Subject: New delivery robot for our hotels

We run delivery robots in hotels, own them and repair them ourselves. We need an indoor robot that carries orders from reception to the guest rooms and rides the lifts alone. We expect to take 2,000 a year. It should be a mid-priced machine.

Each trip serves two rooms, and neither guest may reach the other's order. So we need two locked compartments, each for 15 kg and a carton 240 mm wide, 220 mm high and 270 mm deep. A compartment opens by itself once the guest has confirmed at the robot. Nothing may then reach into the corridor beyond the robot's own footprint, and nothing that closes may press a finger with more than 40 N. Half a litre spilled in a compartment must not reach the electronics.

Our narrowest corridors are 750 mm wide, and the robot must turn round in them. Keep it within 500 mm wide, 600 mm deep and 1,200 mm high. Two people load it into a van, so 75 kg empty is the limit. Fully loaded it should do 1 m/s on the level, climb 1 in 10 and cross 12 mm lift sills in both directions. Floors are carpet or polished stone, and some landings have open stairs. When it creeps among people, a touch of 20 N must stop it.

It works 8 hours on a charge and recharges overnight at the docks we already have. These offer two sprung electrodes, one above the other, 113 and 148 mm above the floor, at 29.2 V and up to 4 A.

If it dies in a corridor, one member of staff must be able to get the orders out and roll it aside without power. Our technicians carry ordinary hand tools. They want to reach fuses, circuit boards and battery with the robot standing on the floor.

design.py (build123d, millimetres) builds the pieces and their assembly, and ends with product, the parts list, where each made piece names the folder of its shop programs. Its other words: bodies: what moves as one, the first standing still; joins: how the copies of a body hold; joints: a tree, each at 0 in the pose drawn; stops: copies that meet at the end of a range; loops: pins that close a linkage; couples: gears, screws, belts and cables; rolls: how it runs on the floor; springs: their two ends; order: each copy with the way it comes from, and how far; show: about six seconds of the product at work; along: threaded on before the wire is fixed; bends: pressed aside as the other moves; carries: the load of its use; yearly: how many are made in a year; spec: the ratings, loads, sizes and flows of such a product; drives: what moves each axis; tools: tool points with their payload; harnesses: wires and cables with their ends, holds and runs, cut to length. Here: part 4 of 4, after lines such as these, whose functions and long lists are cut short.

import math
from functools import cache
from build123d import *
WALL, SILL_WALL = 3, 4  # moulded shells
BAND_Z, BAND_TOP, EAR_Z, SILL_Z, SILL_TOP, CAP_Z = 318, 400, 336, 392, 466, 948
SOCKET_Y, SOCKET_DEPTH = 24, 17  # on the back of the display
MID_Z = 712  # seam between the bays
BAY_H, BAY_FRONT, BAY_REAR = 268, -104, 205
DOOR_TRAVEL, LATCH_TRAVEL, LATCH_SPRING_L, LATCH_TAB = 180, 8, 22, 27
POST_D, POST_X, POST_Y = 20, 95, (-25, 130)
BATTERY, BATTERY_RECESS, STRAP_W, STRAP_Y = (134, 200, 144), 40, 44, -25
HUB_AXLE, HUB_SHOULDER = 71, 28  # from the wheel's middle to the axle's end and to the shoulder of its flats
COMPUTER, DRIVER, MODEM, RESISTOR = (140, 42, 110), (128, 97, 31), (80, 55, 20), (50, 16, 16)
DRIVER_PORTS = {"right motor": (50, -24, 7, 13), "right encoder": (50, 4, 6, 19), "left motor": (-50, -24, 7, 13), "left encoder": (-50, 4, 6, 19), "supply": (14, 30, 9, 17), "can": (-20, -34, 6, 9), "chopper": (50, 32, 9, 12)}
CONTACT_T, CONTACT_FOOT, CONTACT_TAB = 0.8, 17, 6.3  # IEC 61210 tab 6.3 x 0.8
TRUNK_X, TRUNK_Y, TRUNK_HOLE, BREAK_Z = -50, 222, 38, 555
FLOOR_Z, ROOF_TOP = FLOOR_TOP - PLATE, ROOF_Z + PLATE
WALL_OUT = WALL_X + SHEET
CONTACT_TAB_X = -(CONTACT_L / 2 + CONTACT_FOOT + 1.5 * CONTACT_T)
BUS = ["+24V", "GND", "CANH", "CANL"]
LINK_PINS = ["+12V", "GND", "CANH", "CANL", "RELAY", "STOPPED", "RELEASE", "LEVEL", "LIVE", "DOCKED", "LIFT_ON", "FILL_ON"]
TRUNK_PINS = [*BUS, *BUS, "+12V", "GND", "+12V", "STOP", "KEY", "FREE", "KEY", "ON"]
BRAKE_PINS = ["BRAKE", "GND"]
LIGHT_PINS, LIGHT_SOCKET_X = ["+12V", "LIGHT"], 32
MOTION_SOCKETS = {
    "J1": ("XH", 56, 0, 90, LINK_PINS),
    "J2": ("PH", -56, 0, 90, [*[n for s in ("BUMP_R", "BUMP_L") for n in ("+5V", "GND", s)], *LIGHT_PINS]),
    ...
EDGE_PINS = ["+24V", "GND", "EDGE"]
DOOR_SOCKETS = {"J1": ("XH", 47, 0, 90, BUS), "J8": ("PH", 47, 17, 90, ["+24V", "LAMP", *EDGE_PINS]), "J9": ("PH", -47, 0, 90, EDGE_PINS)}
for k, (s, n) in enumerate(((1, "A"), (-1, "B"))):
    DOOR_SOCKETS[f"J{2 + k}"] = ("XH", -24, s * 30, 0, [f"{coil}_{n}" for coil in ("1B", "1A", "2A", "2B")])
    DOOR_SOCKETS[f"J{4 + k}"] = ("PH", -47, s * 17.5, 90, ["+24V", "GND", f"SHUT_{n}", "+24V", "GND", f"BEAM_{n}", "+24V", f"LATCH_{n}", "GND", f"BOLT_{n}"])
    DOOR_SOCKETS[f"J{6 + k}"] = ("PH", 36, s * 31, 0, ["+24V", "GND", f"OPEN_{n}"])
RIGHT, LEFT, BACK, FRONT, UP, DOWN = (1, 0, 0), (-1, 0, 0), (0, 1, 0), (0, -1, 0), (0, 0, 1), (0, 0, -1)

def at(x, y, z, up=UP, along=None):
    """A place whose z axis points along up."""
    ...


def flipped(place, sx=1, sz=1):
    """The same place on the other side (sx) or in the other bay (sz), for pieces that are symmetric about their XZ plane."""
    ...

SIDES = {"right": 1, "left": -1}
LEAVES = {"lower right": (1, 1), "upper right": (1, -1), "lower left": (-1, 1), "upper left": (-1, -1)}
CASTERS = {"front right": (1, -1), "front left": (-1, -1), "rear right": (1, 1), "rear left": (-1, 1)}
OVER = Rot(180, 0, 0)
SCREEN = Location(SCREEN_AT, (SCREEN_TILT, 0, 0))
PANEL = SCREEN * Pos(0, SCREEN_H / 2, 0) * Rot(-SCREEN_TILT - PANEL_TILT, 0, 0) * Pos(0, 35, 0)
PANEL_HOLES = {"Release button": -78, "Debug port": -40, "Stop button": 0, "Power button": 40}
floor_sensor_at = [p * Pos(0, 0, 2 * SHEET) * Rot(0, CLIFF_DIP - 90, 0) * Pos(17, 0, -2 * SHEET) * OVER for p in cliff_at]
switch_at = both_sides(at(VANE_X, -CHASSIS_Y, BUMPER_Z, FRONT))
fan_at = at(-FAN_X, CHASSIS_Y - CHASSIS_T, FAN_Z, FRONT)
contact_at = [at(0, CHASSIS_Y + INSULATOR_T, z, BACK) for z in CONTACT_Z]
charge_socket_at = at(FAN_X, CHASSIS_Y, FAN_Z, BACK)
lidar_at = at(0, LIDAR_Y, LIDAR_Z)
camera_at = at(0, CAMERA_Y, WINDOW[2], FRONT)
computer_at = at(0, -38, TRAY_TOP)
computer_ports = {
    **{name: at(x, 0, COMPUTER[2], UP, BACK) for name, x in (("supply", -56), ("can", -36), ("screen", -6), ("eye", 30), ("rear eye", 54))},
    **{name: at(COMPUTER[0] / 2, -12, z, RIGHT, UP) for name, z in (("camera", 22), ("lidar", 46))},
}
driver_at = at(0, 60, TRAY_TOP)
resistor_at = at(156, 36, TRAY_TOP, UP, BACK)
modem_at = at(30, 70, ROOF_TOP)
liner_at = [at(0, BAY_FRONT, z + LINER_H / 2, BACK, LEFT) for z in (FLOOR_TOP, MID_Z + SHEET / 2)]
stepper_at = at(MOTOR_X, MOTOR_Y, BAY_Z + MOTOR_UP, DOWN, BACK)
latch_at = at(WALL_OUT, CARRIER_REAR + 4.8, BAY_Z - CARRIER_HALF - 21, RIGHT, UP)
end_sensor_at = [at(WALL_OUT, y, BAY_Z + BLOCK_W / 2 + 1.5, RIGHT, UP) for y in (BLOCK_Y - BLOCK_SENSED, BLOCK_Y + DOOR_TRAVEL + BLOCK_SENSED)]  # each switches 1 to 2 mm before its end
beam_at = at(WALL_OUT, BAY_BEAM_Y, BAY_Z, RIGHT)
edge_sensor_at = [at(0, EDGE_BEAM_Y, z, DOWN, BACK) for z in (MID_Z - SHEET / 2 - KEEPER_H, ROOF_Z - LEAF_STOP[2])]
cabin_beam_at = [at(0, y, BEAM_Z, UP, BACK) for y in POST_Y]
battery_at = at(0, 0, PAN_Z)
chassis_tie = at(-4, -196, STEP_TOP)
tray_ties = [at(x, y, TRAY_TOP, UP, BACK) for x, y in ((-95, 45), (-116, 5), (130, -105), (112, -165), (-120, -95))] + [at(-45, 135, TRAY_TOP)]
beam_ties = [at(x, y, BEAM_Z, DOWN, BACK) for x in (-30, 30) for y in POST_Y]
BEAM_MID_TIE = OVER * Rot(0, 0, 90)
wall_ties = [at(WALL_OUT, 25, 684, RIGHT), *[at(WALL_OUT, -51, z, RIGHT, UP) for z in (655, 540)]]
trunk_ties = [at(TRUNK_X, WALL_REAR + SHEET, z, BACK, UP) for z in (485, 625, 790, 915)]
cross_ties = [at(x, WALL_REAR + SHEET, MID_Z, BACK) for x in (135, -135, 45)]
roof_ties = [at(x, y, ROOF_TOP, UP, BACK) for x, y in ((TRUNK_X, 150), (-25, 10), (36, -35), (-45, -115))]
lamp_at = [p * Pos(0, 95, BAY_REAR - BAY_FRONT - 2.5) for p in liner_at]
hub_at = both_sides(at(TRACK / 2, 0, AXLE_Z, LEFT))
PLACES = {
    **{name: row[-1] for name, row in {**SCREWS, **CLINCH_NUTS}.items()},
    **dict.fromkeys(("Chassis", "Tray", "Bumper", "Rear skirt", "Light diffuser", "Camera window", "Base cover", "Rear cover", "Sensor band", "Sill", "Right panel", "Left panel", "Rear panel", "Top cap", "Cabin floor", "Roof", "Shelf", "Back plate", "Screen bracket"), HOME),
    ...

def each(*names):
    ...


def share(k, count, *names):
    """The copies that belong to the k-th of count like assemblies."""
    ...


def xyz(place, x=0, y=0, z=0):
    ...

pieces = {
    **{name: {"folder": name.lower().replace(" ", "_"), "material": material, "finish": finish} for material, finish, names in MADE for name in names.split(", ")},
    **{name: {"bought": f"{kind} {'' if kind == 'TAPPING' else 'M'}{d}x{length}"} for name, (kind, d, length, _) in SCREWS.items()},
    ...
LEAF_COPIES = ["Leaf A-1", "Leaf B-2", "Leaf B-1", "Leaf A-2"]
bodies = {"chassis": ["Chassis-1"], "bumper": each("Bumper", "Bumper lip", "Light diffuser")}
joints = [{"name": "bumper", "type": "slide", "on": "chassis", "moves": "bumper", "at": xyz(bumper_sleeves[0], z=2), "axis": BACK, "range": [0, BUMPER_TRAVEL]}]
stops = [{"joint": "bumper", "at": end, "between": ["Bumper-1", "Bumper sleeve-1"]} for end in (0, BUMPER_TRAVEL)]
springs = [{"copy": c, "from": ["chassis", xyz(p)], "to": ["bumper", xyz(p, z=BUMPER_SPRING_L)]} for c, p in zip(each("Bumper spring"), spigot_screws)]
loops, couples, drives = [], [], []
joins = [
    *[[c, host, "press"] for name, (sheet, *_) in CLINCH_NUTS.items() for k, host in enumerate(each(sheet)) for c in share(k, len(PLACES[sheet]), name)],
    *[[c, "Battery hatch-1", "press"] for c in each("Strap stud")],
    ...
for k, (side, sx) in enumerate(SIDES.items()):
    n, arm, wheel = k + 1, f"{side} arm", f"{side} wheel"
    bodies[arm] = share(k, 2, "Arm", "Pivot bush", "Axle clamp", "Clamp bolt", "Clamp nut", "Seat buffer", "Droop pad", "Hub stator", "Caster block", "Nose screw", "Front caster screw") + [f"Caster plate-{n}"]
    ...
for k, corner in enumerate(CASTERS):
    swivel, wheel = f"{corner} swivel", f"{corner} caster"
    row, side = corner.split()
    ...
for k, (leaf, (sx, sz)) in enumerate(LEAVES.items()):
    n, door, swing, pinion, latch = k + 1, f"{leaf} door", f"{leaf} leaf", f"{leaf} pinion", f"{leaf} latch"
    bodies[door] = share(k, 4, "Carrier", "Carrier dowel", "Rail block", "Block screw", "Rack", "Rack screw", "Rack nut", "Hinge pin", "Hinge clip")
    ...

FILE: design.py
def put(copies, way=None, travel=40):
    step = {"put": [copies] if copies[0] == "@" else each(copies) if isinstance(copies, str) else copies}
    return {**step, "from": way, "travel": travel} if way else step


def aside(name, steps, way, travel):
    return [{"group": name, "steps": steps}, put("@" + name, way, travel)]


def raised(copy, end):
    """A skirt goes up round the casters, and then in toward the chassis."""
    return {"put": [copy], "path": [[0, end * 15, 0], [0, 0, -190]]}


def wheel_steps(k, side):
    out, inward = (SIDES[side], 0, 0), (-SIDES[side], 0, 0)
    own = lambda *names: share(k, 2, *names)
    arm = [
        put(own("Arm")), put(own("Pivot bush")[:1], out), put(own("Pivot bush")[1:], inward),
        put(own("Pivot post"), inward), put(own("Pivot pin"), out, 90), put(own("Pivot clip"), BACK, 30),
        put(own("Caster block") + own("Axle clamp")[1:], DOWN), put(own("Nose screw", "Seat buffer"), UP, 50),
        put(own("Hub stator", "Hub rotor", "Tyre"), out, 80), put(own("Axle clamp")[:1], DOWN), put(own("Clamp bolt", "Droop pad"), DOWN, 90), put(own("Clamp nut"), UP),
    ]
    return aside(f"{side} drive", arm, UP, 200)


def wall_steps(k, side):
    out = (SIDES[side], 0, 0)
    own = lambda *names: share(k, 2, *names)
    steps = [put(own("Side wall")), put(own("Door standoff", "Bracket nut", "Side nut", "Rail nut", "Latch nut", "Sensor nut", "Buffer nut"), (-out[0], 0, 0))]
    steps += [put(own("Floor nut"), UP), put(own("Roof nut"), DOWN), put(own("Back nut"), FRONT)]
    for i in (2 * k, 2 * k + 1):
        leaf, (_, sz) = list(LEAVES.items())[i]
        one = lambda *names: share(i, 4, *names)
        steps += [
            put(one("Rail", "Rail block"), out), put(one("Rail screw"), out), put(one("Latch coil", "Latch bolt", "Latch spring"), out), put(one("Latch screw"), out),
            *aside(f"{leaf} motor", [put(one("Motor bracket")), put(one("Door motor", "Door rotor"), (0, 0, sz)), put(one("Stepper screw"), (0, 0, -sz)), put(one("Pinion"), (0, 0, -sz))], out, 60),
            put(one("Bracket screw"), out, 60),
            put(one("Door stop", "End sensor", "Beam sensor"), out), put(one("Sensor screw"), out),
            *aside(f"{leaf} carrier", [put(one("Carrier")), put(one("Carrier dowel"), out), put(one("Rack nut"), (0, 0, -sz), 15), put(one("Rack"), (0, 0, sz)), put(one("Rack screw"), (0, 0, sz))], out, 60),
            put(one("Block screw"), out),
        ]
    return aside(f"{side} wall", [*steps, put(own("Door board"), out), put(own("Door board screw"), out)], UP, 60)


def leaf_steps(k, leaf):
    sx, _ = LEAVES[leaf]
    one = lambda name: share(k, 4, name)
    return aside(f"{leaf} leaf", [put([LEAF_COPIES[k]]), put(one("Meeting strip"), (-sx, 0, 0)), put(one("Roller bracket"), BACK), put(one("Hinge stile"), BACK), put(one("Leaf screw") + one("Stile screw"), BACK)], FRONT, 60)


def panel_steps(k, side):
    out = (SIDES[side], 0, 0)
    own = lambda *names: share(k, 2, *names)
    panel = aside(f"{side} panel", [put(f"{side.title()} panel"), put(own("Side inlay"), out), put(own("Latch lock", "Side label"), out), put(own("Cam nut"), (-out[0], 0, 0)), put(own("Latch cam"), (-out[0], 0, 0))], out, 90)
    return [put(own("Side pillar"), out, 60), *panel, put(own("Side screw", "Jamb screw"), out)]


SCREEN_OUT, PANEL_OUT = [tuple(Plane(p).z_dir) for p in (SCREEN, PANEL)]
SCREEN_IN, PANEL_IN = [tuple(-v for v in out) for out in (SCREEN_OUT, PANEL_OUT)]
lower, upper = [lambda name, k=k: share(k, 4, name) + share(k + 2, 4, name) for k in (0, 1)]
cabin_steps = [
    put("Cabin floor"), put(each("Sill nut", "Floor stop nut"), DOWN), put(lower("Track stud") + each("Floor grommet"), UP),
    put("Sill", UP, 140), put("Sill screw", UP),
    *wall_steps(0, "right"), *wall_steps(1, "left"), put("Floor screw", DOWN),
    *aside("shelf", [put("Shelf"), put(share(0, 2, "Shelf nut"), LEFT), put(share(1, 2, "Shelf nut"), RIGHT)], FRONT, 450),
    *[put(share(k, 2, "Shelf screw"), (sx, 0, 0), 60) for k, sx in enumerate(SIDES.values())],
    *aside("back", [put("Back plate"), put("Rear nut", FRONT)], UP, 540), put("Back screw", BACK),
    *aside("roof", [put("Roof"), put(upper("Track stud") + each("Modem stud"), DOWN)], UP, 40),
    put("Roof screw", UP), put(each("Door track", "Roof grommet"), UP), put(upper("Track nut"), UP),
    *[s for n in (1, 2) for s in aside(f"bay {n}", [put([f"Bay liner-{n}"]), put([f"Bay lamp-{n}", f"Liner lip-{n}"], FRONT, 330)], FRONT, 480)],
    put("Liner screw", BACK),
    *aside("screen bracket", [put("Screen bracket"), put("Screen bracket nut", UP), put("Screen nut", SCREEN_IN, 10)], UP, 40),
    put("Screen bracket screw", DOWN), put("Modem", UP), put("Modem nut", UP),
    put(["Leaf stop-1", "Leaf keeper-2"], UP), put(["Leaf stop-2", "Leaf keeper-1"], DOWN),
    put("Edge sensor", DOWN), put(each("Stop screw", "Shelf stop screw"), UP),
    *[s for k, leaf in enumerate(LEAVES) for s in leaf_steps(k, leaf)],
    *[{"put": share(k, 2, "Hinge pin"), "path": [[0, 0, 75], [sx * 60, 0, 0]]} for k, sx in enumerate(SIDES.values())], put("Hinge clip", BACK, 15),
    *[put(half(name), way) for half, way in ((lower, DOWN), (upper, UP)) for name in ("Roller spacer", "Roller", "Roller screw")],
    put("Floor track", DOWN), put(lower("Track nut"), DOWN),
    *[{"put": share(k, 4, "Catch screw"), "path": [[0, 0, -sz * 40], [0, 30, 0], [sx * 200, 0, 0]]} for k, (sx, sz) in enumerate(LEAVES.values())],
]
band_steps = [
    put("Sensor band"), put([*each("Sonar"), "Band camera-1"], BACK), put(["Band camera-2"], FRONT),
    *[s for k, corner in enumerate(CASTERS) for out in [tuple(Plane(floor_sensor_at[k]).z_dir)] for s in aside(
        f"{corner} floor sensor", [put(share(k, 4, "Cliff bracket")), put(share(k, 4, "Floor sensor"), out), put(share(k, 4, "Floor sensor screw"), out)], UP, 90)],
    put("Cliff bracket screw", DOWN),
    *[s for k in (0, 1) for s in aside(f"beam {k + 1}", [put(share(k, 2, "Cabin beam")), put(share(k, 2, "Band stud"), UP), put(share(k, 2, "Cabin nut", "Band pillar"), DOWN)], UP, 90)],
    put("Band screw", DOWN),
]
order = [
    put("Chassis"), put("Light standoff", BACK, 15), put(each("Caster nut", "Skirt nut", "Hatch nut", "Post dowel"), UP),
    put("Lower post", UP, 100), put("Foot screw", DOWN),
    put(each("Bumper switch", "Bumper buffer", "Spigot screw", "Light board"), FRONT), put(each("Switch screw", "Light board screw"), FRONT),
    put("Spigot nut", BACK, 15), put("Fan", UP, 90), put("Fan screw", FRONT, 25), put("Charge socket", BACK), put("Socket nut", FRONT),
    *aside("contacts", [put("Insulator"), put("Charge contact", BACK), put("Contact screw", BACK), put("Contact nut", FRONT)], BACK, 40), put("Insulator screw", BACK),
    *wheel_steps(0, "right"), *wheel_steps(1, "left"), put("Pivot post screw", DOWN),
    *[put(share(k, 4, "Caster plate", "Caster fork", "Caster wheel"), DOWN, 100) for k in range(4)], put(each("Caster screw", "Front caster screw"), DOWN, 100), put("Wheel spring", UP),
    *aside("tray", [put("Tray"), put(each("Tray standoff", "Tow nut", "Bump stop"), DOWN), put(each("Bump stop nut", "Deck pillar", "Cover pillar", "Grommet"), UP), put("Upper post", UP), put("Post screw", DOWN)], UP, 80),
    put("Tray screw", UP), put("Tow screw", UP, 80),
    *aside("battery", [
        put("Battery hatch"), put("Strap stud", DOWN), put("Battery", UP),
        *aside("strap", [put("Battery strap"), put("Battery pad", DOWN, 170)], UP, 170), put("Strap nut", UP),
    ], DOWN, 180),
    put("Hatch screw", DOWN),
    *aside("lidar", [put("Lidar bracket"), put("Depth camera", FRONT), put("Camera screw", BACK, 20), put("Lidar", UP), put("Lidar screw", DOWN)], UP, 60),
    put(each("Computer", "Wheel driver", "Brake resistor", "Power board", "Motion board"), UP, 240),
    put(each("Lidar bracket screw", "Computer screw", "Driver screw", "Resistor screw", "Tray board screw"), UP),
    put("Bumper spring", FRONT), {"group": "bumper", "steps": [put("Bumper"), put("Light diffuser", BACK, 20), put("Bumper lip", UP)]}, raised("@bumper", -1),
    put("Bumper sleeve", DOWN, 70), put("Bumper screw", DOWN, 70),
    *aside("cover", [put("Base cover"), put("Camera window", BACK, 20)], UP, 250), put("Cover screw", UP, 100), put("Lidar deck", UP, 70), put(each("Deck screw", "Tow plug"), UP),
    *aside("band", band_steps, UP, 120), put("Beam screw", UP),
    *aside("cabin", cabin_steps, UP, 130), put("Cabin screw", UP),
    *aside("cap", [
        put("Top cap"),
        *aside("buttons", [put("Button panel"), put(each(*PANEL_HOLES), PANEL_OUT), put(each("Button nut", "Speaker"), PANEL_IN)], PANEL_OUT, 40),
        put("Panel screw", PANEL_OUT), put("Panel nut", PANEL_IN, 15),
    ], UP, 120),
    put("Cap screw", DOWN, 25), put("Screen housing", SCREEN_OUT), put("Screen screw", SCREEN_OUT), put("Display", SCREEN_OUT),
    *panel_steps(0, "right"), *panel_steps(1, "left"),
    put("Rear panel", BACK, 50), put("Rear screw", BACK),
    put("Rear cover", BACK, 270), put("Rear cover screw", UP, 20),
    raised("Rear skirt-1", 1), put("Skirt screw", DOWN, 70),
]


# ---------------------------------------------------------------- wiring
# Rail    Source                                              Volts  Fuse  Feeds
# PACK    battery                                             25.6   20 A  power board (Battery lead)
# CHARGE  dock contacts, through two diodes                   29.2    5 A  battery (Rear loom)
# HAND    charge socket, through its own diode                29.2    3 A  battery, from a 2 A hand charger (Socket lead)
# DRIVE   relay K1, opened by stop button or motion board     25.6   20 A  wheel driver (Drive lead), whose chopper holds it under 31 V
# FILL    relay K3 and switch Q3, through 22 ohm              25.6    PTC  DRIVE, for 0.3 s before K1 closes
# BRAKE   relay K3 and switch Q1, or the release key          25.6    1 A  both wheel brakes, which grip without it
# PC      relay K2, closed by the power switch                25.6    3 A  computer (Tray loom)
# +24V    3 A converter behind K3, which the stop button cuts 23.6    3 A  door boards, motors and latches (Riser, Trunk)
# +12V    3 A converter on the power board, inlet fused       12      2 A  motion board, fan, light strip, display, coils of K1 and K3
# +5V     converter on the motion board, 1 A                   5           bumper, floor and ultrasonic sensors
#
# Load or sensor                      Driver or input       Cable
# hub motors, encoders, Hall sensors  wheel driver          Right wheel, Left wheel
# wheel brakes                        power board           Right wheel, Left wheel
# door motors                         door boards           ... motor
# brake resistor                      wheel driver          Resistor lead
# latches and their bolt switches     door boards           ... loom
# shut and beam sensors               door boards           ... loom
# open sensors                        door boards           ... sensor
# bay lamps                           door boards           Trunk
# stop, release key and power button  power board           Head loom, Trunk, Riser
# display                             computer, Ethernet    Trunk, Riser
# upper edge sensor                   right door board      Trunk
# lower edge sensor                   left door board       Edge lead
# battery's charge counter            CAN                   Gauge lead
# dock and drive voltage              motion board          Link lead
# bumper switches, light strip        motion board          Front loom
# floor sensors                       motion board, serial  Cliff loom
# ultrasonic sensors                  motion board          Sonar loom
# lidar, depth cameras                computer, USB         USB loom, Eye lead, Rear eye lead
# fan                                 power board           Rear loom
# modem, speaker, debug port          display               their leads
def way(vector):
    return [round(v, 4) for v in vector]


def socket(board, ref, **more):
    return {"board": board, "ref": ref, **more}


def end(copy, by, place, **more):
    return {"on": copy, "by": by, "at": xyz(place), "out": way(Plane(place).z_dir), "row": way(Plane(place).x_dir), **more}


def tie(copy, place, bundle):
    return {"tie": copy, "at": xyz(place, z=bundle / 2 + 0.3), "along": way(Plane(place).x_dir)}


def post_tie(name, n, turn, z, bundle):
    foot = PLACES[name][n - 1].position
    return tie(f"{name}-{n}", Pos(foot.X, foot.Y, z) * Rot(0, 0, turn) * at(POST_D / 2, 0, 0, RIGHT, UP), bundle)


def band_tape(x, y, along, bundle):
    return {"by": "tape", "on": "Sensor band-1", "at": [x, y, BAND_Z + WALL + bundle / 2 + 0.2], "along": along}


def battery_end(x, by, **more):
    return end("Battery-1", by, battery_at * Pos(x, BATTERY[1] / 2 - 14, BATTERY[2] - BATTERY_RECESS), **more)


def camera_end(n):
    return end(f"Band camera-{n}", "lead", PLACES["Band camera"][n - 1] * at(0, 0, -28, DOWN))


def computer_end(port, by):
    return end("Computer-1", by, computer_at * computer_ports[port])


def driver_end(port, by, **more):
    return end("Wheel driver-1", by, driver_at * at(*DRIVER_PORTS[port][:2], DRIVER[2], UP, BACK), **more)


def display_end(x, by):
    return end("Display-1", by, PLACES["Display"][0] * at(x, SOCKET_Y, -SOCKET_DEPTH, DOWN, BACK))


def edge_end(n):
    return end(f"Edge sensor-{n}", "JST PH 3", edge_sensor_at[n - 1] * at(20, 0, 4, RIGHT))


def panel_end(name, by, **more):
    return end(f"{name}-1", by, PLACES[name][0] * at(0, 0, -24, DOWN), **more)


COLOURS = {"GND": "black", "CANH": "yellow", "CANL": "green", "+12V": "orange", **dict.fromkeys(("PACK", "CHARGE", "HAND", "DRIVE", "PC", "+24V", "+5V"), "red")}


def wires(nets, a, a_pin, b, b_pin, size, amps):
    """Wires side by side, from pin a_pin of a and pin b_pin of b onward."""
    spare = ("white", "blue", "brown", "grey")
    return [[net, f"{a}.{a_pin + k}", f"{b}.{b_pin + k}", f"{size} {COLOURS.get(net, spare[k % 4])}", amps] for k, net in enumerate(nets)]


def can(a, a_pin, b, b_pin):
    return {"kind": "2x0.14 twisted pair", "d": 2.1, "from": a, "to": b, "cores": [[net, str(a_pin + k), str(b_pin + k), COLOURS[net], 0.05] for k, net in enumerate(BUS[2:])]}


def usb(a, b):
    return {"kind": "USB cable", "d": 3.2, "from": a, "to": b, "amps": 0.6}


def lead(name, after, a, b, run, **more):
    """A harness with one run."""
    return {"name": name, "after": after, "ends": {"a": a, "b": b}, "runs": [["a", *run, "b"]], **more}


POWER, MOTION, BASE_WIRED, BAND_WIRED = "Power board-1", "Motion board-1", "Tray board screw-1", "Beam screw-1"
FRONT_PINS, SONAR_PINS, CLIFF_PINS = [MOTION_SOCKETS[ref][4] for ref in ("J2", "J3", "J5")]
LABEL = {"keyed": "printed label"}
CABIN_WIRED, CABIN_ON = "Catch screw-2", "Cabin screw-1"
CABIN_PLUGS = {"feed": ("Micro-Fit 2x8", at(TRUNK_X - 28, TRUNK_Y + 2, BREAK_Z)), "data": ("RJ45", at(TRUNK_X, TRUNK_Y + 2, BREAK_Z))}  # the trunk carries the receptacle and the jack
head_plug_at, HEAD_PINS = at(-80, 70, ROOF_TOP + 6, BACK), TRUNK_PINS[10:]
PATCH = {"kind": "Cat6 slim patch cable", "d": 3.8}
harnesses = [
    lead("Battery lead", BASE_WIRED, battery_end(52, "XT60", keyed="male plug"), socket(POWER, "J1", keyed="female plug"), [165, [52, 105, 170], [51, 134, 187], [50, 134, 215], [53, 148, 244]],
         wires=wires(["GND", "PACK"], "a", 1, "b", 1, "AWG14 silicone", 17)),
    lead("Gauge lead", BASE_WIRED, battery_end(28, "JST PH 3"), socket(POWER, "J10"), [165, [34, 110, 168], [43, 134, 187], [42, 135, 205], [20, 152, 226]],
         wires=wires(["GND"], "a", 1, "b", 1, "AWG26", 0.05), cables=[can("a", 2, "b", 2)]),
    lead("Drive lead", BASE_WIRED, socket(POWER, "J2", keyed="male plug"), driver_end("supply", "XT60", **LABEL), [130, [22, 127, 268]], wires=wires(["GND", "DRIVE"], "a", 1, "b", 1, "AWG14 silicone", 15)),
    {
        "name": "Rear loom", "after": BASE_WIRED,
        "ends": {
            "charge": socket(POWER, "J3", **LABEL), "cooling": socket(POWER, "J6"), "fan": end("Fan-1", "lead", fan_at * Pos(0, 0, 15)),
            **{name: end(f"Charge contact-{n}", "spade 6.3", contact_at[n - 1] * at(CONTACT_TAB_X, 0, -CONTACT_FOOT, DOWN, BACK)) for name, n in (("minus", 1), ("plus", 2))},
        },
        "holds": {"post": post_tie("Lower post", 1, 120, 140, 5)},
        "runs": [
            ["minus", 90, [-65, 168, 108], "post"], ["plus", 95, [-62, 168, 118], "post"], ["fan", 95, [-100, 185, 115], "post"],
            ["post", 160, [-108, 180, 180], [-112, 186, 205], [-95, 197, 236], "charge"], ["post", 145, [-108, 176, 180], [-108, 180, 205], [-92, 181, 224], "cooling"],
        ],
        "wires": [["GND", "charge.1", "minus.1", "AWG18 black", 4], ["CHARGE", "charge.2", "plus.1", "AWG18 red", 4], *wires(["+12V", "GND"], "cooling", 1, "fan", 1, "AWG24", 0.1)],
    },
    lead("Socket lead", BASE_WIRED, end("Charge socket-1", "lead", charge_socket_at * at(0, 0, -24, DOWN)), socket(POWER, "J11", **LABEL), [175, [130, 145, 150], [136, 134, 190], "post", 85, [108, 150, 255]],
         holds={"post": post_tie("Upper post", 2, 0, 232, 3.6)}, wires=wires(["GND", "HAND"], "a", 1, "b", 1, "AWG20", 2)),
    lead("Resistor lead", BASE_WIRED, end("Brake resistor-1", "lead", resistor_at * at(RESISTOR[0] / 2, 0, 9, RIGHT)), driver_end("chopper", "pluggable 5.08 2"), [150, [130, 85, 215], [70, 95, 252]],
         wires=wires(["R+", "R-"], "a", 1, "b", 1, "AWG18 silicone", 1)),
    lead("Link lead", BASE_WIRED, socket(POWER, "J5"), socket(MOTION, "J1"), [116, [-75, 161, 225], [-130, 152, 225]],
         wires=wires(LINK_PINS[:2], "a", 1, "b", 1, "AWG24", 0.4) + wires(LINK_PINS[4:], "a", 5, "b", 5, "AWG24", 0.12), cables=[can("a", 3, "b", 3)]),
    {
        "name": "Tray loom", "after": BASE_WIRED,
        "ends": {
            "feed": socket(POWER, "J4", **LABEL), "bus": socket(MOTION, "J4"),
            "supply": computer_end("supply", "pluggable 3.81 2"), "computer": computer_end("can", "JST PH 3"), "driver": driver_end("can", "JST PH 3"),
        },
        "holds": {"board": tie("Tray-1", tray_ties[5], 3.6), "side": tie("Tray-1", tray_ties[0], 5), "post": post_tie("Upper post", 3, 150, 240, 4)},
        "runs": [
            ["feed", 85, [-6, 146, 220], "board", 122, [-72, 120, 198], [-80, 88, 198], "side", 104, [-106, -2, 204], "post"], ["bus", 112, [-110, 105, 222], "side"],
            ["post", 150, [-85, -6, 300], [-66, -20, 332], "supply"], {"via": ["post", 150, [-80, -2, 295], [-46, -20, 325], "computer"], "cover": "twisted"},
            {"via": ["post", 145, [-90, 0, 268], [-40, 12, 262], "driver"], "cover": "twisted"},
        ],
        "wires": [
            *wires(["PC", "GND"], "feed", 1, "supply", 1, "AWG22", 0.8),
            *wires(BUS[1:], "bus", 1, "computer", 1, "AWG26", 0.05), *wires(BUS[1:], "bus", 4, "driver", 1, "AWG26", 0.05),
        ],
    },
    {
        "name": "Front loom", "after": BASE_WIRED,
        "ends": {
            "motion": socket(MOTION, "J2"), "light": socket("Light board-1", "J1"),
            **{f"s{k}": end(c, "JST ZH 3", p * at(0, 0, -5, DOWN), **LABEL) for k, (c, p) in enumerate(zip(each("Bumper switch"), switch_at))},
        },
        "holds": {"tray": tie("Tray-1", tray_ties[4], 4.4), "post": post_tie("Lower post", 2, -115, 148, 4), "step": tie("Chassis-1", chassis_tie, 3.4)},
        "runs": [
            ["motion", 160, [-146, 15, 222], [-126, -50, 196], "tray", 150, [-104, -152, 206], [-92, -172, 186], "post"],
            ["post", 100, [-88, -185, 110], "s1"], ["post", 135, [-66, -186, 102], "step"],
            ["step", 116, [70, -198, 102], "s0"], ["step", 125, [28, -206, 120], [32, -226, 160], "light"],
        ],
        "wires": [*[w for k in range(2) for w in wires(FRONT_PINS[3 * k:3 * k + 3], "motion", 3 * k + 1, f"s{k}", 1, "AWG26", 0.03)], *wires(LIGHT_PINS, "motion", 7, "light", 1, "AWG24", 0.11)],
    },
    {
        "name": "USB loom", "after": BASE_WIRED,
        "ends": {
            "lidar": end("Lidar-1", "lead", lidar_at * at(28, 0, 10, RIGHT)), "camera": end("Depth camera-1", "lead", camera_at * at(21, 0, 8, RIGHT)),
            "upper": computer_end("lidar", "USB-A"), "lower": computer_end("camera", "USB-A"),
        },
        "holds": {"tray": tie("Tray-1", tray_ties[2], 6.4), "nose": tie("Tray-1", tray_ties[3], 3.2)},
        "runs": [["lidar", 150, [75, -155, 222], [118, -150, 198], "tray"], ["camera", 140, [85, -220, 208], "nose"], ["nose", 68, "tray"], ["tray", 100, [130, -65, 222], "upper"], ["tray", 85, [124, -62, 203], "lower"]],
        "cables": [usb("lidar", "upper"), usb("camera", "lower")],
    },
    {
        "name": "Sonar loom", "after": BAND_WIRED,
        "ends": {"motion": socket(MOTION, "J3"), **{f"s{k}": end(c, "JST ZH 3", p * at(0, 0, -18, DOWN), **LABEL) for k, (c, p) in enumerate(zip(each("Sonar"), PLACES["Sonar"]))}},
        "holds": {
            "tray": tie("Tray-1", tray_ties[1], 4.6), "post": post_tie("Upper post", 3, -90, 300, 4),
            "left": band_tape(-78, -130, BACK, 4), "middle": band_tape(0, -172, RIGHT, 4),
        },
        "runs": [["motion", 118, [-114, 70, 220], "tray", 145, [-108, -40, 225], "post", 132, [-92, -62, 342], "left"], ["left", 100, "s0"], ["left", 102, "s1"], ["left", 103, "middle"], ["middle", 95, "s2"], ["middle", 115, "s3"]],
        "wires": [w for k in range(4) for w in wires(SONAR_PINS[3 * k:3 * k + 3], "motion", 3 * k + 1, f"s{k}", 1, "AWG26", 0.02)],
    },
    {
        "name": "Cliff loom", "after": BAND_WIRED,
        "ends": {"motion": socket(MOTION, "J5", **LABEL), **{f"s{k}": end(c, "JST GH 3", p * at(8, 0, 7, RIGHT), **LABEL) for k, (c, p) in enumerate(zip(each("Floor sensor"), floor_sensor_at))}},
        "holds": {
            "low": post_tie("Upper post", 4, 180, 285, 4.4), "high": post_tie("Upper post", 4, 180, 365, 4.4),
            "rear": post_tie("Upper post", 2, 0, 375, 2.4), "front": post_tie("Upper post", 3, 180, 375, 3), "beam": tie("Cabin beam-2", cabin_beam_at[1] * BEAM_MID_TIE, 2.4),
            "left": band_tape(-124, -72, BACK, 3), "middle": band_tape(-10, -95, RIGHT, 2.4), "right": band_tape(108, -100, RIGHT, 2.4),
        },
        "runs": [
            ["motion", 145, [-160, 85, 240], [-118, 122, 252], "low", 81, "high"], ["high", 130, [-120, 175, 392], "s3"],
            ["high", 145, [-85, 112, 402], [-32, 126, 404], "beam"], ["beam", 140, [32, 126, 404], [85, 112, 402], "rear"], ["rear", 120, [114, 150, 355], [124, 192, 372], "s2"],
            ["high", 200, [-108, 100, 402], [-108, 5, 402], "front"], ["front", 85, [-118, -40, 340], "left"], ["left", 185, [-126, -150, 352], [-127, -205, 372], "s1"],
            ["left", 135, [-100, -98, 323], "middle"], ["middle", 119, "right"], ["right", 170, [130, -150, 352], [127, -205, 372], "s0"],
        ],
        "wires": [w for k in range(4) for w in wires(CLIFF_PINS[3 * k:3 * k + 3], "motion", 3 * k + 1, f"s{k}", 1, "AWG26", 0.12)],
    },
    lead("Eye lead", BAND_WIRED, camera_end(1), computer_end("eye", "USB-A"), [98, "floor", 130, [28, -62, 362]], holds={"floor": band_tape(18, -130, BACK, 3.2)}, cables=[usb("a", "b")]),
    lead("Rear eye lead", BAND_WIRED, camera_end(2), computer_end("rear eye", "USB-A"), [105, "b1", 157, "b0", 125, [42, -60, 388]],
         holds={f"b{k}": tie(f"Cabin beam-{k + 1}", p, 3.2) for k, p in enumerate(beam_ties[2:])}, cables=[usb("a", "b")]),
    # Base, cabin and cap are wired and tested each by itself. The riser meets the trunk behind the rear panel, and the head loom meets it on the roof.
    {
        "name": "Riser", "after": BAND_WIRED,
        "ends": {
            "power": socket(POWER, "J7"), "computer": computer_end("screen", "RJ45"),
            **{name: end("Back plate-1", by, place * OVER, mates=f"Trunk.{name}", after=CABIN_ON) for name, (by, place) in CABIN_PLUGS.items()},
        },
        "holds": {
            "post": post_tie("Upper post", 4, 45, 325, 7.4),
            **{f"b{k}": tie(f"Cabin beam-{k + 1}", p, 3.8) for k, p in enumerate(beam_ties[:2])},
            "foot": {"at": [TRUNK_X, TRUNK_Y - 1, FLOOR_Z - 8], "along": UP}, "t0": {**tie("Back plate-1", trunk_ties[0], 9), "after": CABIN_ON},
        },
        "runs": [
            ["power", 140, "post"], {"via": ["post", 148, [-66, 182, 382], "foot", 53, "t0"], "cover": "braid"},
            ["computer", 130, [-20, -60, 385], "b0"], ["b0", 157, "b1"], ["b1", 110, [-42, 195, 408], "foot"], ["t0", 75, "feed"], ["t0", 50, "data"],
        ],
        "wires": [w for pin, size, amps in ((1, "AWG22", 1.2), (5, "AWG22", 1.2), (9, "AWG22", 0.9), *[(pin, "AWG24", 0.6) for pin in (11, 13, 15)]) for w in wires(TRUNK_PINS[pin - 1:pin + 1], "power", pin, "feed", pin, size, amps)],
        "cables": [can("power", 3, "feed", 3), can("power", 7, "feed", 7), {**PATCH, "from": "computer", "to": "data"}],
    },
    {
        "name": "Trunk", "after": CABIN_WIRED,
        "ends": {
            **{name: end("Back plate-1", by, place, mates=f"Riser.{name}", after=CABIN_ON) for name, (by, place) in CABIN_PLUGS.items()},
            **{side: socket(f"Door board-{n}", "J1") for n, side in enumerate(SIDES, 1)},
            **{f"light{n}": socket(f"Door board-{n}", "J8") for n in (1, 2)},
            **{f"lamp{n}": end(f"Bay lamp-{n}", "JST PH 2", p * Pos(0, 0, 8)) for n, p in enumerate(lamp_at, 1)},
            "screen": display_end(-22, "Micro-Fit 2"), "network": display_end(-5, "RJ45"), "edge": edge_end(2),
            "head": end("Roof-1", "Micro-Fit 2x3", head_plug_at, mates="Head loom.head", after="@cap"),
        },
        "holds": {
            "cross": {"at": [TRUNK_X, TRUNK_Y, MID_Z], "along": UP},
            **{f"t{k}": tie("Back plate-1", p, d) for k, (p, d) in enumerate(zip(trunk_ties[1:], (9, 8.4, 8.4)), 1)},
            **{f"c{k}": tie("Back plate-1", p, 5.2) for k, p in enumerate(cross_ties)},
            **{f"r{k}": tie("Roof-1", p, d) for k, (p, d) in enumerate(zip(roof_ties[:2], (9, 6)))}, "r2": tie("Roof-1", roof_ties[3], 3),
        },
        "runs": [
            ["feed", 75, "t1"], ["data", 50, "t1"], {"via": ["t1", 87.5, "cross", 78.5, "t2", 125.5, "t3"], "cover": "braid"},
            ["t3", 145, [TRUNK_X, 221, 970], [TRUNK_X, 195, 992], "r0"], ["r0", 145, "r1"], ["r0", 85, "head"], ["r1", 132, "r2"], ["r2", 120, [-12, -158, 998], [0, -168, 983], "edge"],
            ["cross", 98, "c2"], ["c2", 91, "c0"], ["cross", 88, "c1"], ["lamp1", 75, [10, 226, 690], "c2"], ["lamp2", 75, [-25, 226, 938], "t3"],
            *[[f"c{k}", 102, [sx * 172, 215, MID_Z + sx * up], [sx * 180, 185, MID_Z + sx * up], to] for k, (side, sx) in enumerate(SIDES.items()) for to, up in ((side, 0), (f"light{k + 1}", 12))],
            ["r1", 161, [-24, -85, 990], "screen"], ["r1", 149, [-8, -70, 988], "network"],
        ],
        "wires": [
            *wires(BUS[:2], "feed", 1, "right", 1, "AWG22", 1.2), *wires(BUS[:2], "feed", 5, "left", 1, "AWG22", 1.2), *wires(TRUNK_PINS[8:10], "feed", 9, "screen", 1, "AWG22", 0.9),
            *wires(HEAD_PINS, "feed", 11, "head", 1, "AWG24", 0.6),
            *[w for n in (1, 2) for w in wires(DOOR_SOCKETS["J8"][4][:2], f"light{n}", 1, f"lamp{n}", 1, "AWG24", 0.05)],
            *wires(EDGE_PINS, "light1", 3, "edge", 1, "AWG24", 0.02),
        ],
        "cables": [can("feed", 3, "right", 3), can("feed", 7, "left", 3), {**PATCH, "from": "data", "to": "network"}],
    },
    {
        "name": "Head loom", "after": "Panel nut-1",
        "ends": {
            "head": end("Roof-1", "Micro-Fit 2x3", head_plug_at * OVER, mates="Trunk.head", after="@cap"),
            "stop": panel_end("Stop button", "JST XH 2", **LABEL), "release": panel_end("Release button", "JST PH 2", **LABEL), "key": panel_end("Power button", "JST PH 2", **LABEL),
        },
        "holds": {"fork": {"at": [-50, -10, 1000], "along": BACK}},
        "runs": [["head", 85, "fork"], ["fork", 120, [0, -45, 1000], [0, -66, 1010], "stop"], ["fork", 100, [-62, -45, 1000], [-78, -66, 1010], "release"], ["fork", 150, [32, -45, 1000], [40, -66, 1010], "key"]],
        "wires": [w for k, to in enumerate(("stop", "release", "key")) for w in wires(HEAD_PINS[2 * k:2 * k + 2], "head", 2 * k + 1, to, 1, "AWG24", 0.6)],
    },
    lead("Edge lead", CABIN_WIRED, edge_end(1), socket("Door board-2", "J9", **LABEL), [110, [-4, -135, 709], "inner", 91, "outer", 70, [-149, -104, 710], "front", 81, "rear", 90, [-178, 58, MID_Z]],
         holds={
             **{name: {"by": "tape", "on": "Shelf-1", "at": [x, BAY_FRONT - 8, MID_Z - 2.7], "along": RIGHT} for name, x in (("inner", -35), ("outer", -125))},
             **{name: {"by": "tape", "on": "Side wall-2", "at": [-WALL_OUT - 1.7, y, MID_Z], "along": BACK} for name, y in (("front", -65), ("rear", 15))},
         }, wires=wires(EDGE_PINS, "a", 1, "b", 1, "AWG24", 0.02)),
    lead("Modem lead", CABIN_ON, end("Modem-1", "USB-C", modem_at * at(0, -MODEM[1] / 2, 10, FRONT)), display_end(16, "USB-C"), [59, "roof", 111, [26, -80, 992]], holds={"roof": tie("Roof-1", roof_ties[2], 3.2)}, cables=[usb("a", "b")]),
    lead("Debug lead", "Cap screw-1", panel_end("Debug port", "lead"), display_end(-35, "USB-C"), [108, [-52, -72, 998]], cables=[usb("a", "b")]),
    lead("Speaker lead", "Cap screw-1", end("Speaker-1", "lead", PLACES["Speaker"][0] * Pos(0, 0, 9)), display_end(32, "JST PH 2"), [123, [55, -70, 1005]], wires=wires(["SPK+", "SPK-"], "a", 1, "b", 1, "AWG26", 0.7)),
]

ENCODER_CORES = {"+5V": "red", "GND": "black", "A": "white", "B": "grey", "HU": "yellow", "HV": "green", "HW": "blue", "NTC": "brown"}
for n, (side, sx) in enumerate(SIDES.items(), 1):
    harnesses.append({
        "name": f"{side.title()} wheel", "after": BASE_WIRED,
        "ends": {
            "hub": end(f"Hub stator-{n}", "mould", hub_at[n - 1] * Pos(0, 0, HUB_AXLE)),
            "motor": driver_end(f"{side} motor", "MR30", **LABEL), "encoder": driver_end(f"{side} encoder", "JST PH 8", **LABEL), "brake": socket(POWER, f"J{7 + n}", **LABEL),
        },
        "holds": {"post": post_tie("Upper post", 2 * n, -90, 228, 9)},
        "runs": [
            {"via": ["hub", 240, [sx * 78, 36, 86], [sx * 88, 95, 125], [sx * POST_X, 108, 186], "post"], "cover": "braid"},
            ["post", 170, [sx * 72, 76, 288], "motor"], ["post", 135, [sx * 72, 90, 272], "encoder"], ["post", 125, [sx * 112, 130, 254], [sx * 92, 166, 244], "brake"],
        ],
        "wires": wires(["U", "V", "W"], "hub", 9, "motor", 1, "AWG16 silicone", 10) + wires(BRAKE_PINS, "hub", 12, "brake", 1, "AWG24 flex", 0.3),
        "cables": [{"kind": "8x0.08 screened robot cable", "d": 4, "from": "hub", "to": "encoder", "cores": [[net, str(k), str(k), colour, 0.05] for k, (net, colour) in enumerate(ENCODER_CORES.items(), 1)]}],
    })

for k, (leaf, (sx, sz)) in enumerate(LEAVES.items()):
    n, wall, station = k + 1, k // 2 + 1, int(sx * sz > 0)
    board, fitted = f"Door board-{wall}", f"Door board screw-{4 * wall}"
    motor, loom, sensor = [f"J{first + station}" for first in (2, 4, 6)]
    here = lambda place: flipped(place, sx, sz)
    via = lambda x, y, z: xyz(here(Pos(x, y, z)))
    tail = at(22, 0, 4, RIGHT)
    harnesses += [
        lead(f"{leaf.capitalize()} motor", fitted, socket(board, motor, **LABEL), end(f"Door motor-{n}", "JST PH 4", here(stepper_at) * at(27, 0, -29.5, RIGHT)), [85, via(180, 82, 674)],
             wires=wires(DOOR_SOCKETS[motor][4], "a", 1, "b", 1, "AWG24", 0.8)),
        lead(f"{leaf.capitalize()} sensor", fitted, socket(board, sensor, **LABEL), end(f"End sensor-{2 * n}", "lead", here(end_sensor_at[1]) * tail), [95, via(174, 168, 668)],
             wires=wires(DOOR_SOCKETS[sensor][4], "a", 1, "b", 1, "AWG24", 0.02)),
        {
            "name": f"{leaf.capitalize()} loom", "after": fitted,
            "ends": {
                "board": socket(board, loom, **LABEL), "shut": end(f"End sensor-{2 * n - 1}", "lead", here(end_sensor_at[0]) * tail),
                "beam": end(f"Beam sensor-{n}", "lead", here(beam_at) * tail), "latch": end(f"Latch coil-{n}", "lead", here(latch_at) * at(-11, 13 * sx * sz, 8, (0, sx * sz, 0))),
            },
            "holds": {f"t{i}": tie(f"Side wall-{wall}", here(p), d) for i, (p, d) in enumerate(zip(wall_ties, (5.6, 5.6, 3.6)))},
            "runs": [["board", 75, via(175, 60, 692), "t0"], ["t0", 98, via(149, -35, 682), "t1"], ["t1", 55, "shut"], ["t1", 95, "beam"], ["t1", 115.5, "t2"], ["t2", 78, via(150, -35, 516), "latch"]],
            "wires": [w for to, pin, last in (("shut", 1, 3), ("beam", 4, 6), ("latch", 7, 10)) for w in wires(DOOR_SOCKETS[loom][4][pin - 1:last], "board", pin, to, 1, "AWG24", 0.22)],
        },
    ]


def bay(level, part, value):
    return {f"{level} {side} {part}": value for side in SIDES}

product = {
    "name": "Hotel delivery robot",
    "yearly": 2000,
    "pieces": pieces,
    "bodies": bodies,
    "joins": joins,
    "joints": joints,
    "stops": stops,
    "loops": loops,
    "couples": couples,
    "springs": springs,
    "bends": [[c, "Bumper-1"] for c in each("Bumper buffer")],
    "drives": drives,
    "rolls": {"along": FRONT, "wheels": [*[[f"{side} wheel", c] for side, c in zip(SIDES, each("Tyre"))], *[[f"{corner} caster", c] for corner, c in zip(CASTERS, each("Caster wheel"))]]},
    "tools": [{"on": c, "at": xyz(p, 0, 6 - BAY_H / 2, 150), "payload_kg": 15} for c, p in zip(each("Bay liner"), liner_at)],
    "carries": [{"on": [c], "newtons": 150} for c in each("Bay liner")],
    "order": order,
    "harnesses": harnesses,
    "show": [
        {"move": {"roll": 500}, "seconds": 1.5},
        {"move": {**bay("upper", "latch", LATCH_TRAVEL), **bay("lower", "latch", LATCH_TRAVEL)}, "seconds": 0.2},
        {"move": {**bay("upper", "door", DOOR_TRAVEL), **bay("lower", "door", DOOR_TRAVEL)}, "seconds": 2.3},
        {"light": True, "seconds": 0.6},
        {"move": {**bay("upper", "door", 0), **bay("lower", "door", 0)}, "seconds": 2.3},
        {"move": {**bay("upper", "latch", 0), **bay("lower", "latch", 0)}, "seconds": 0.2},
        {"move": {"roll": 0}, "seconds": 1.5},
    ],
    # It takes 55 W standing and 87 W rolling: 75 W in service, from 614 Wh.
    "spec": {"size": [440, 520, 1070], "grams": 68000, "volts": 25.6, "watts": 75, "run_hours": 8},
}
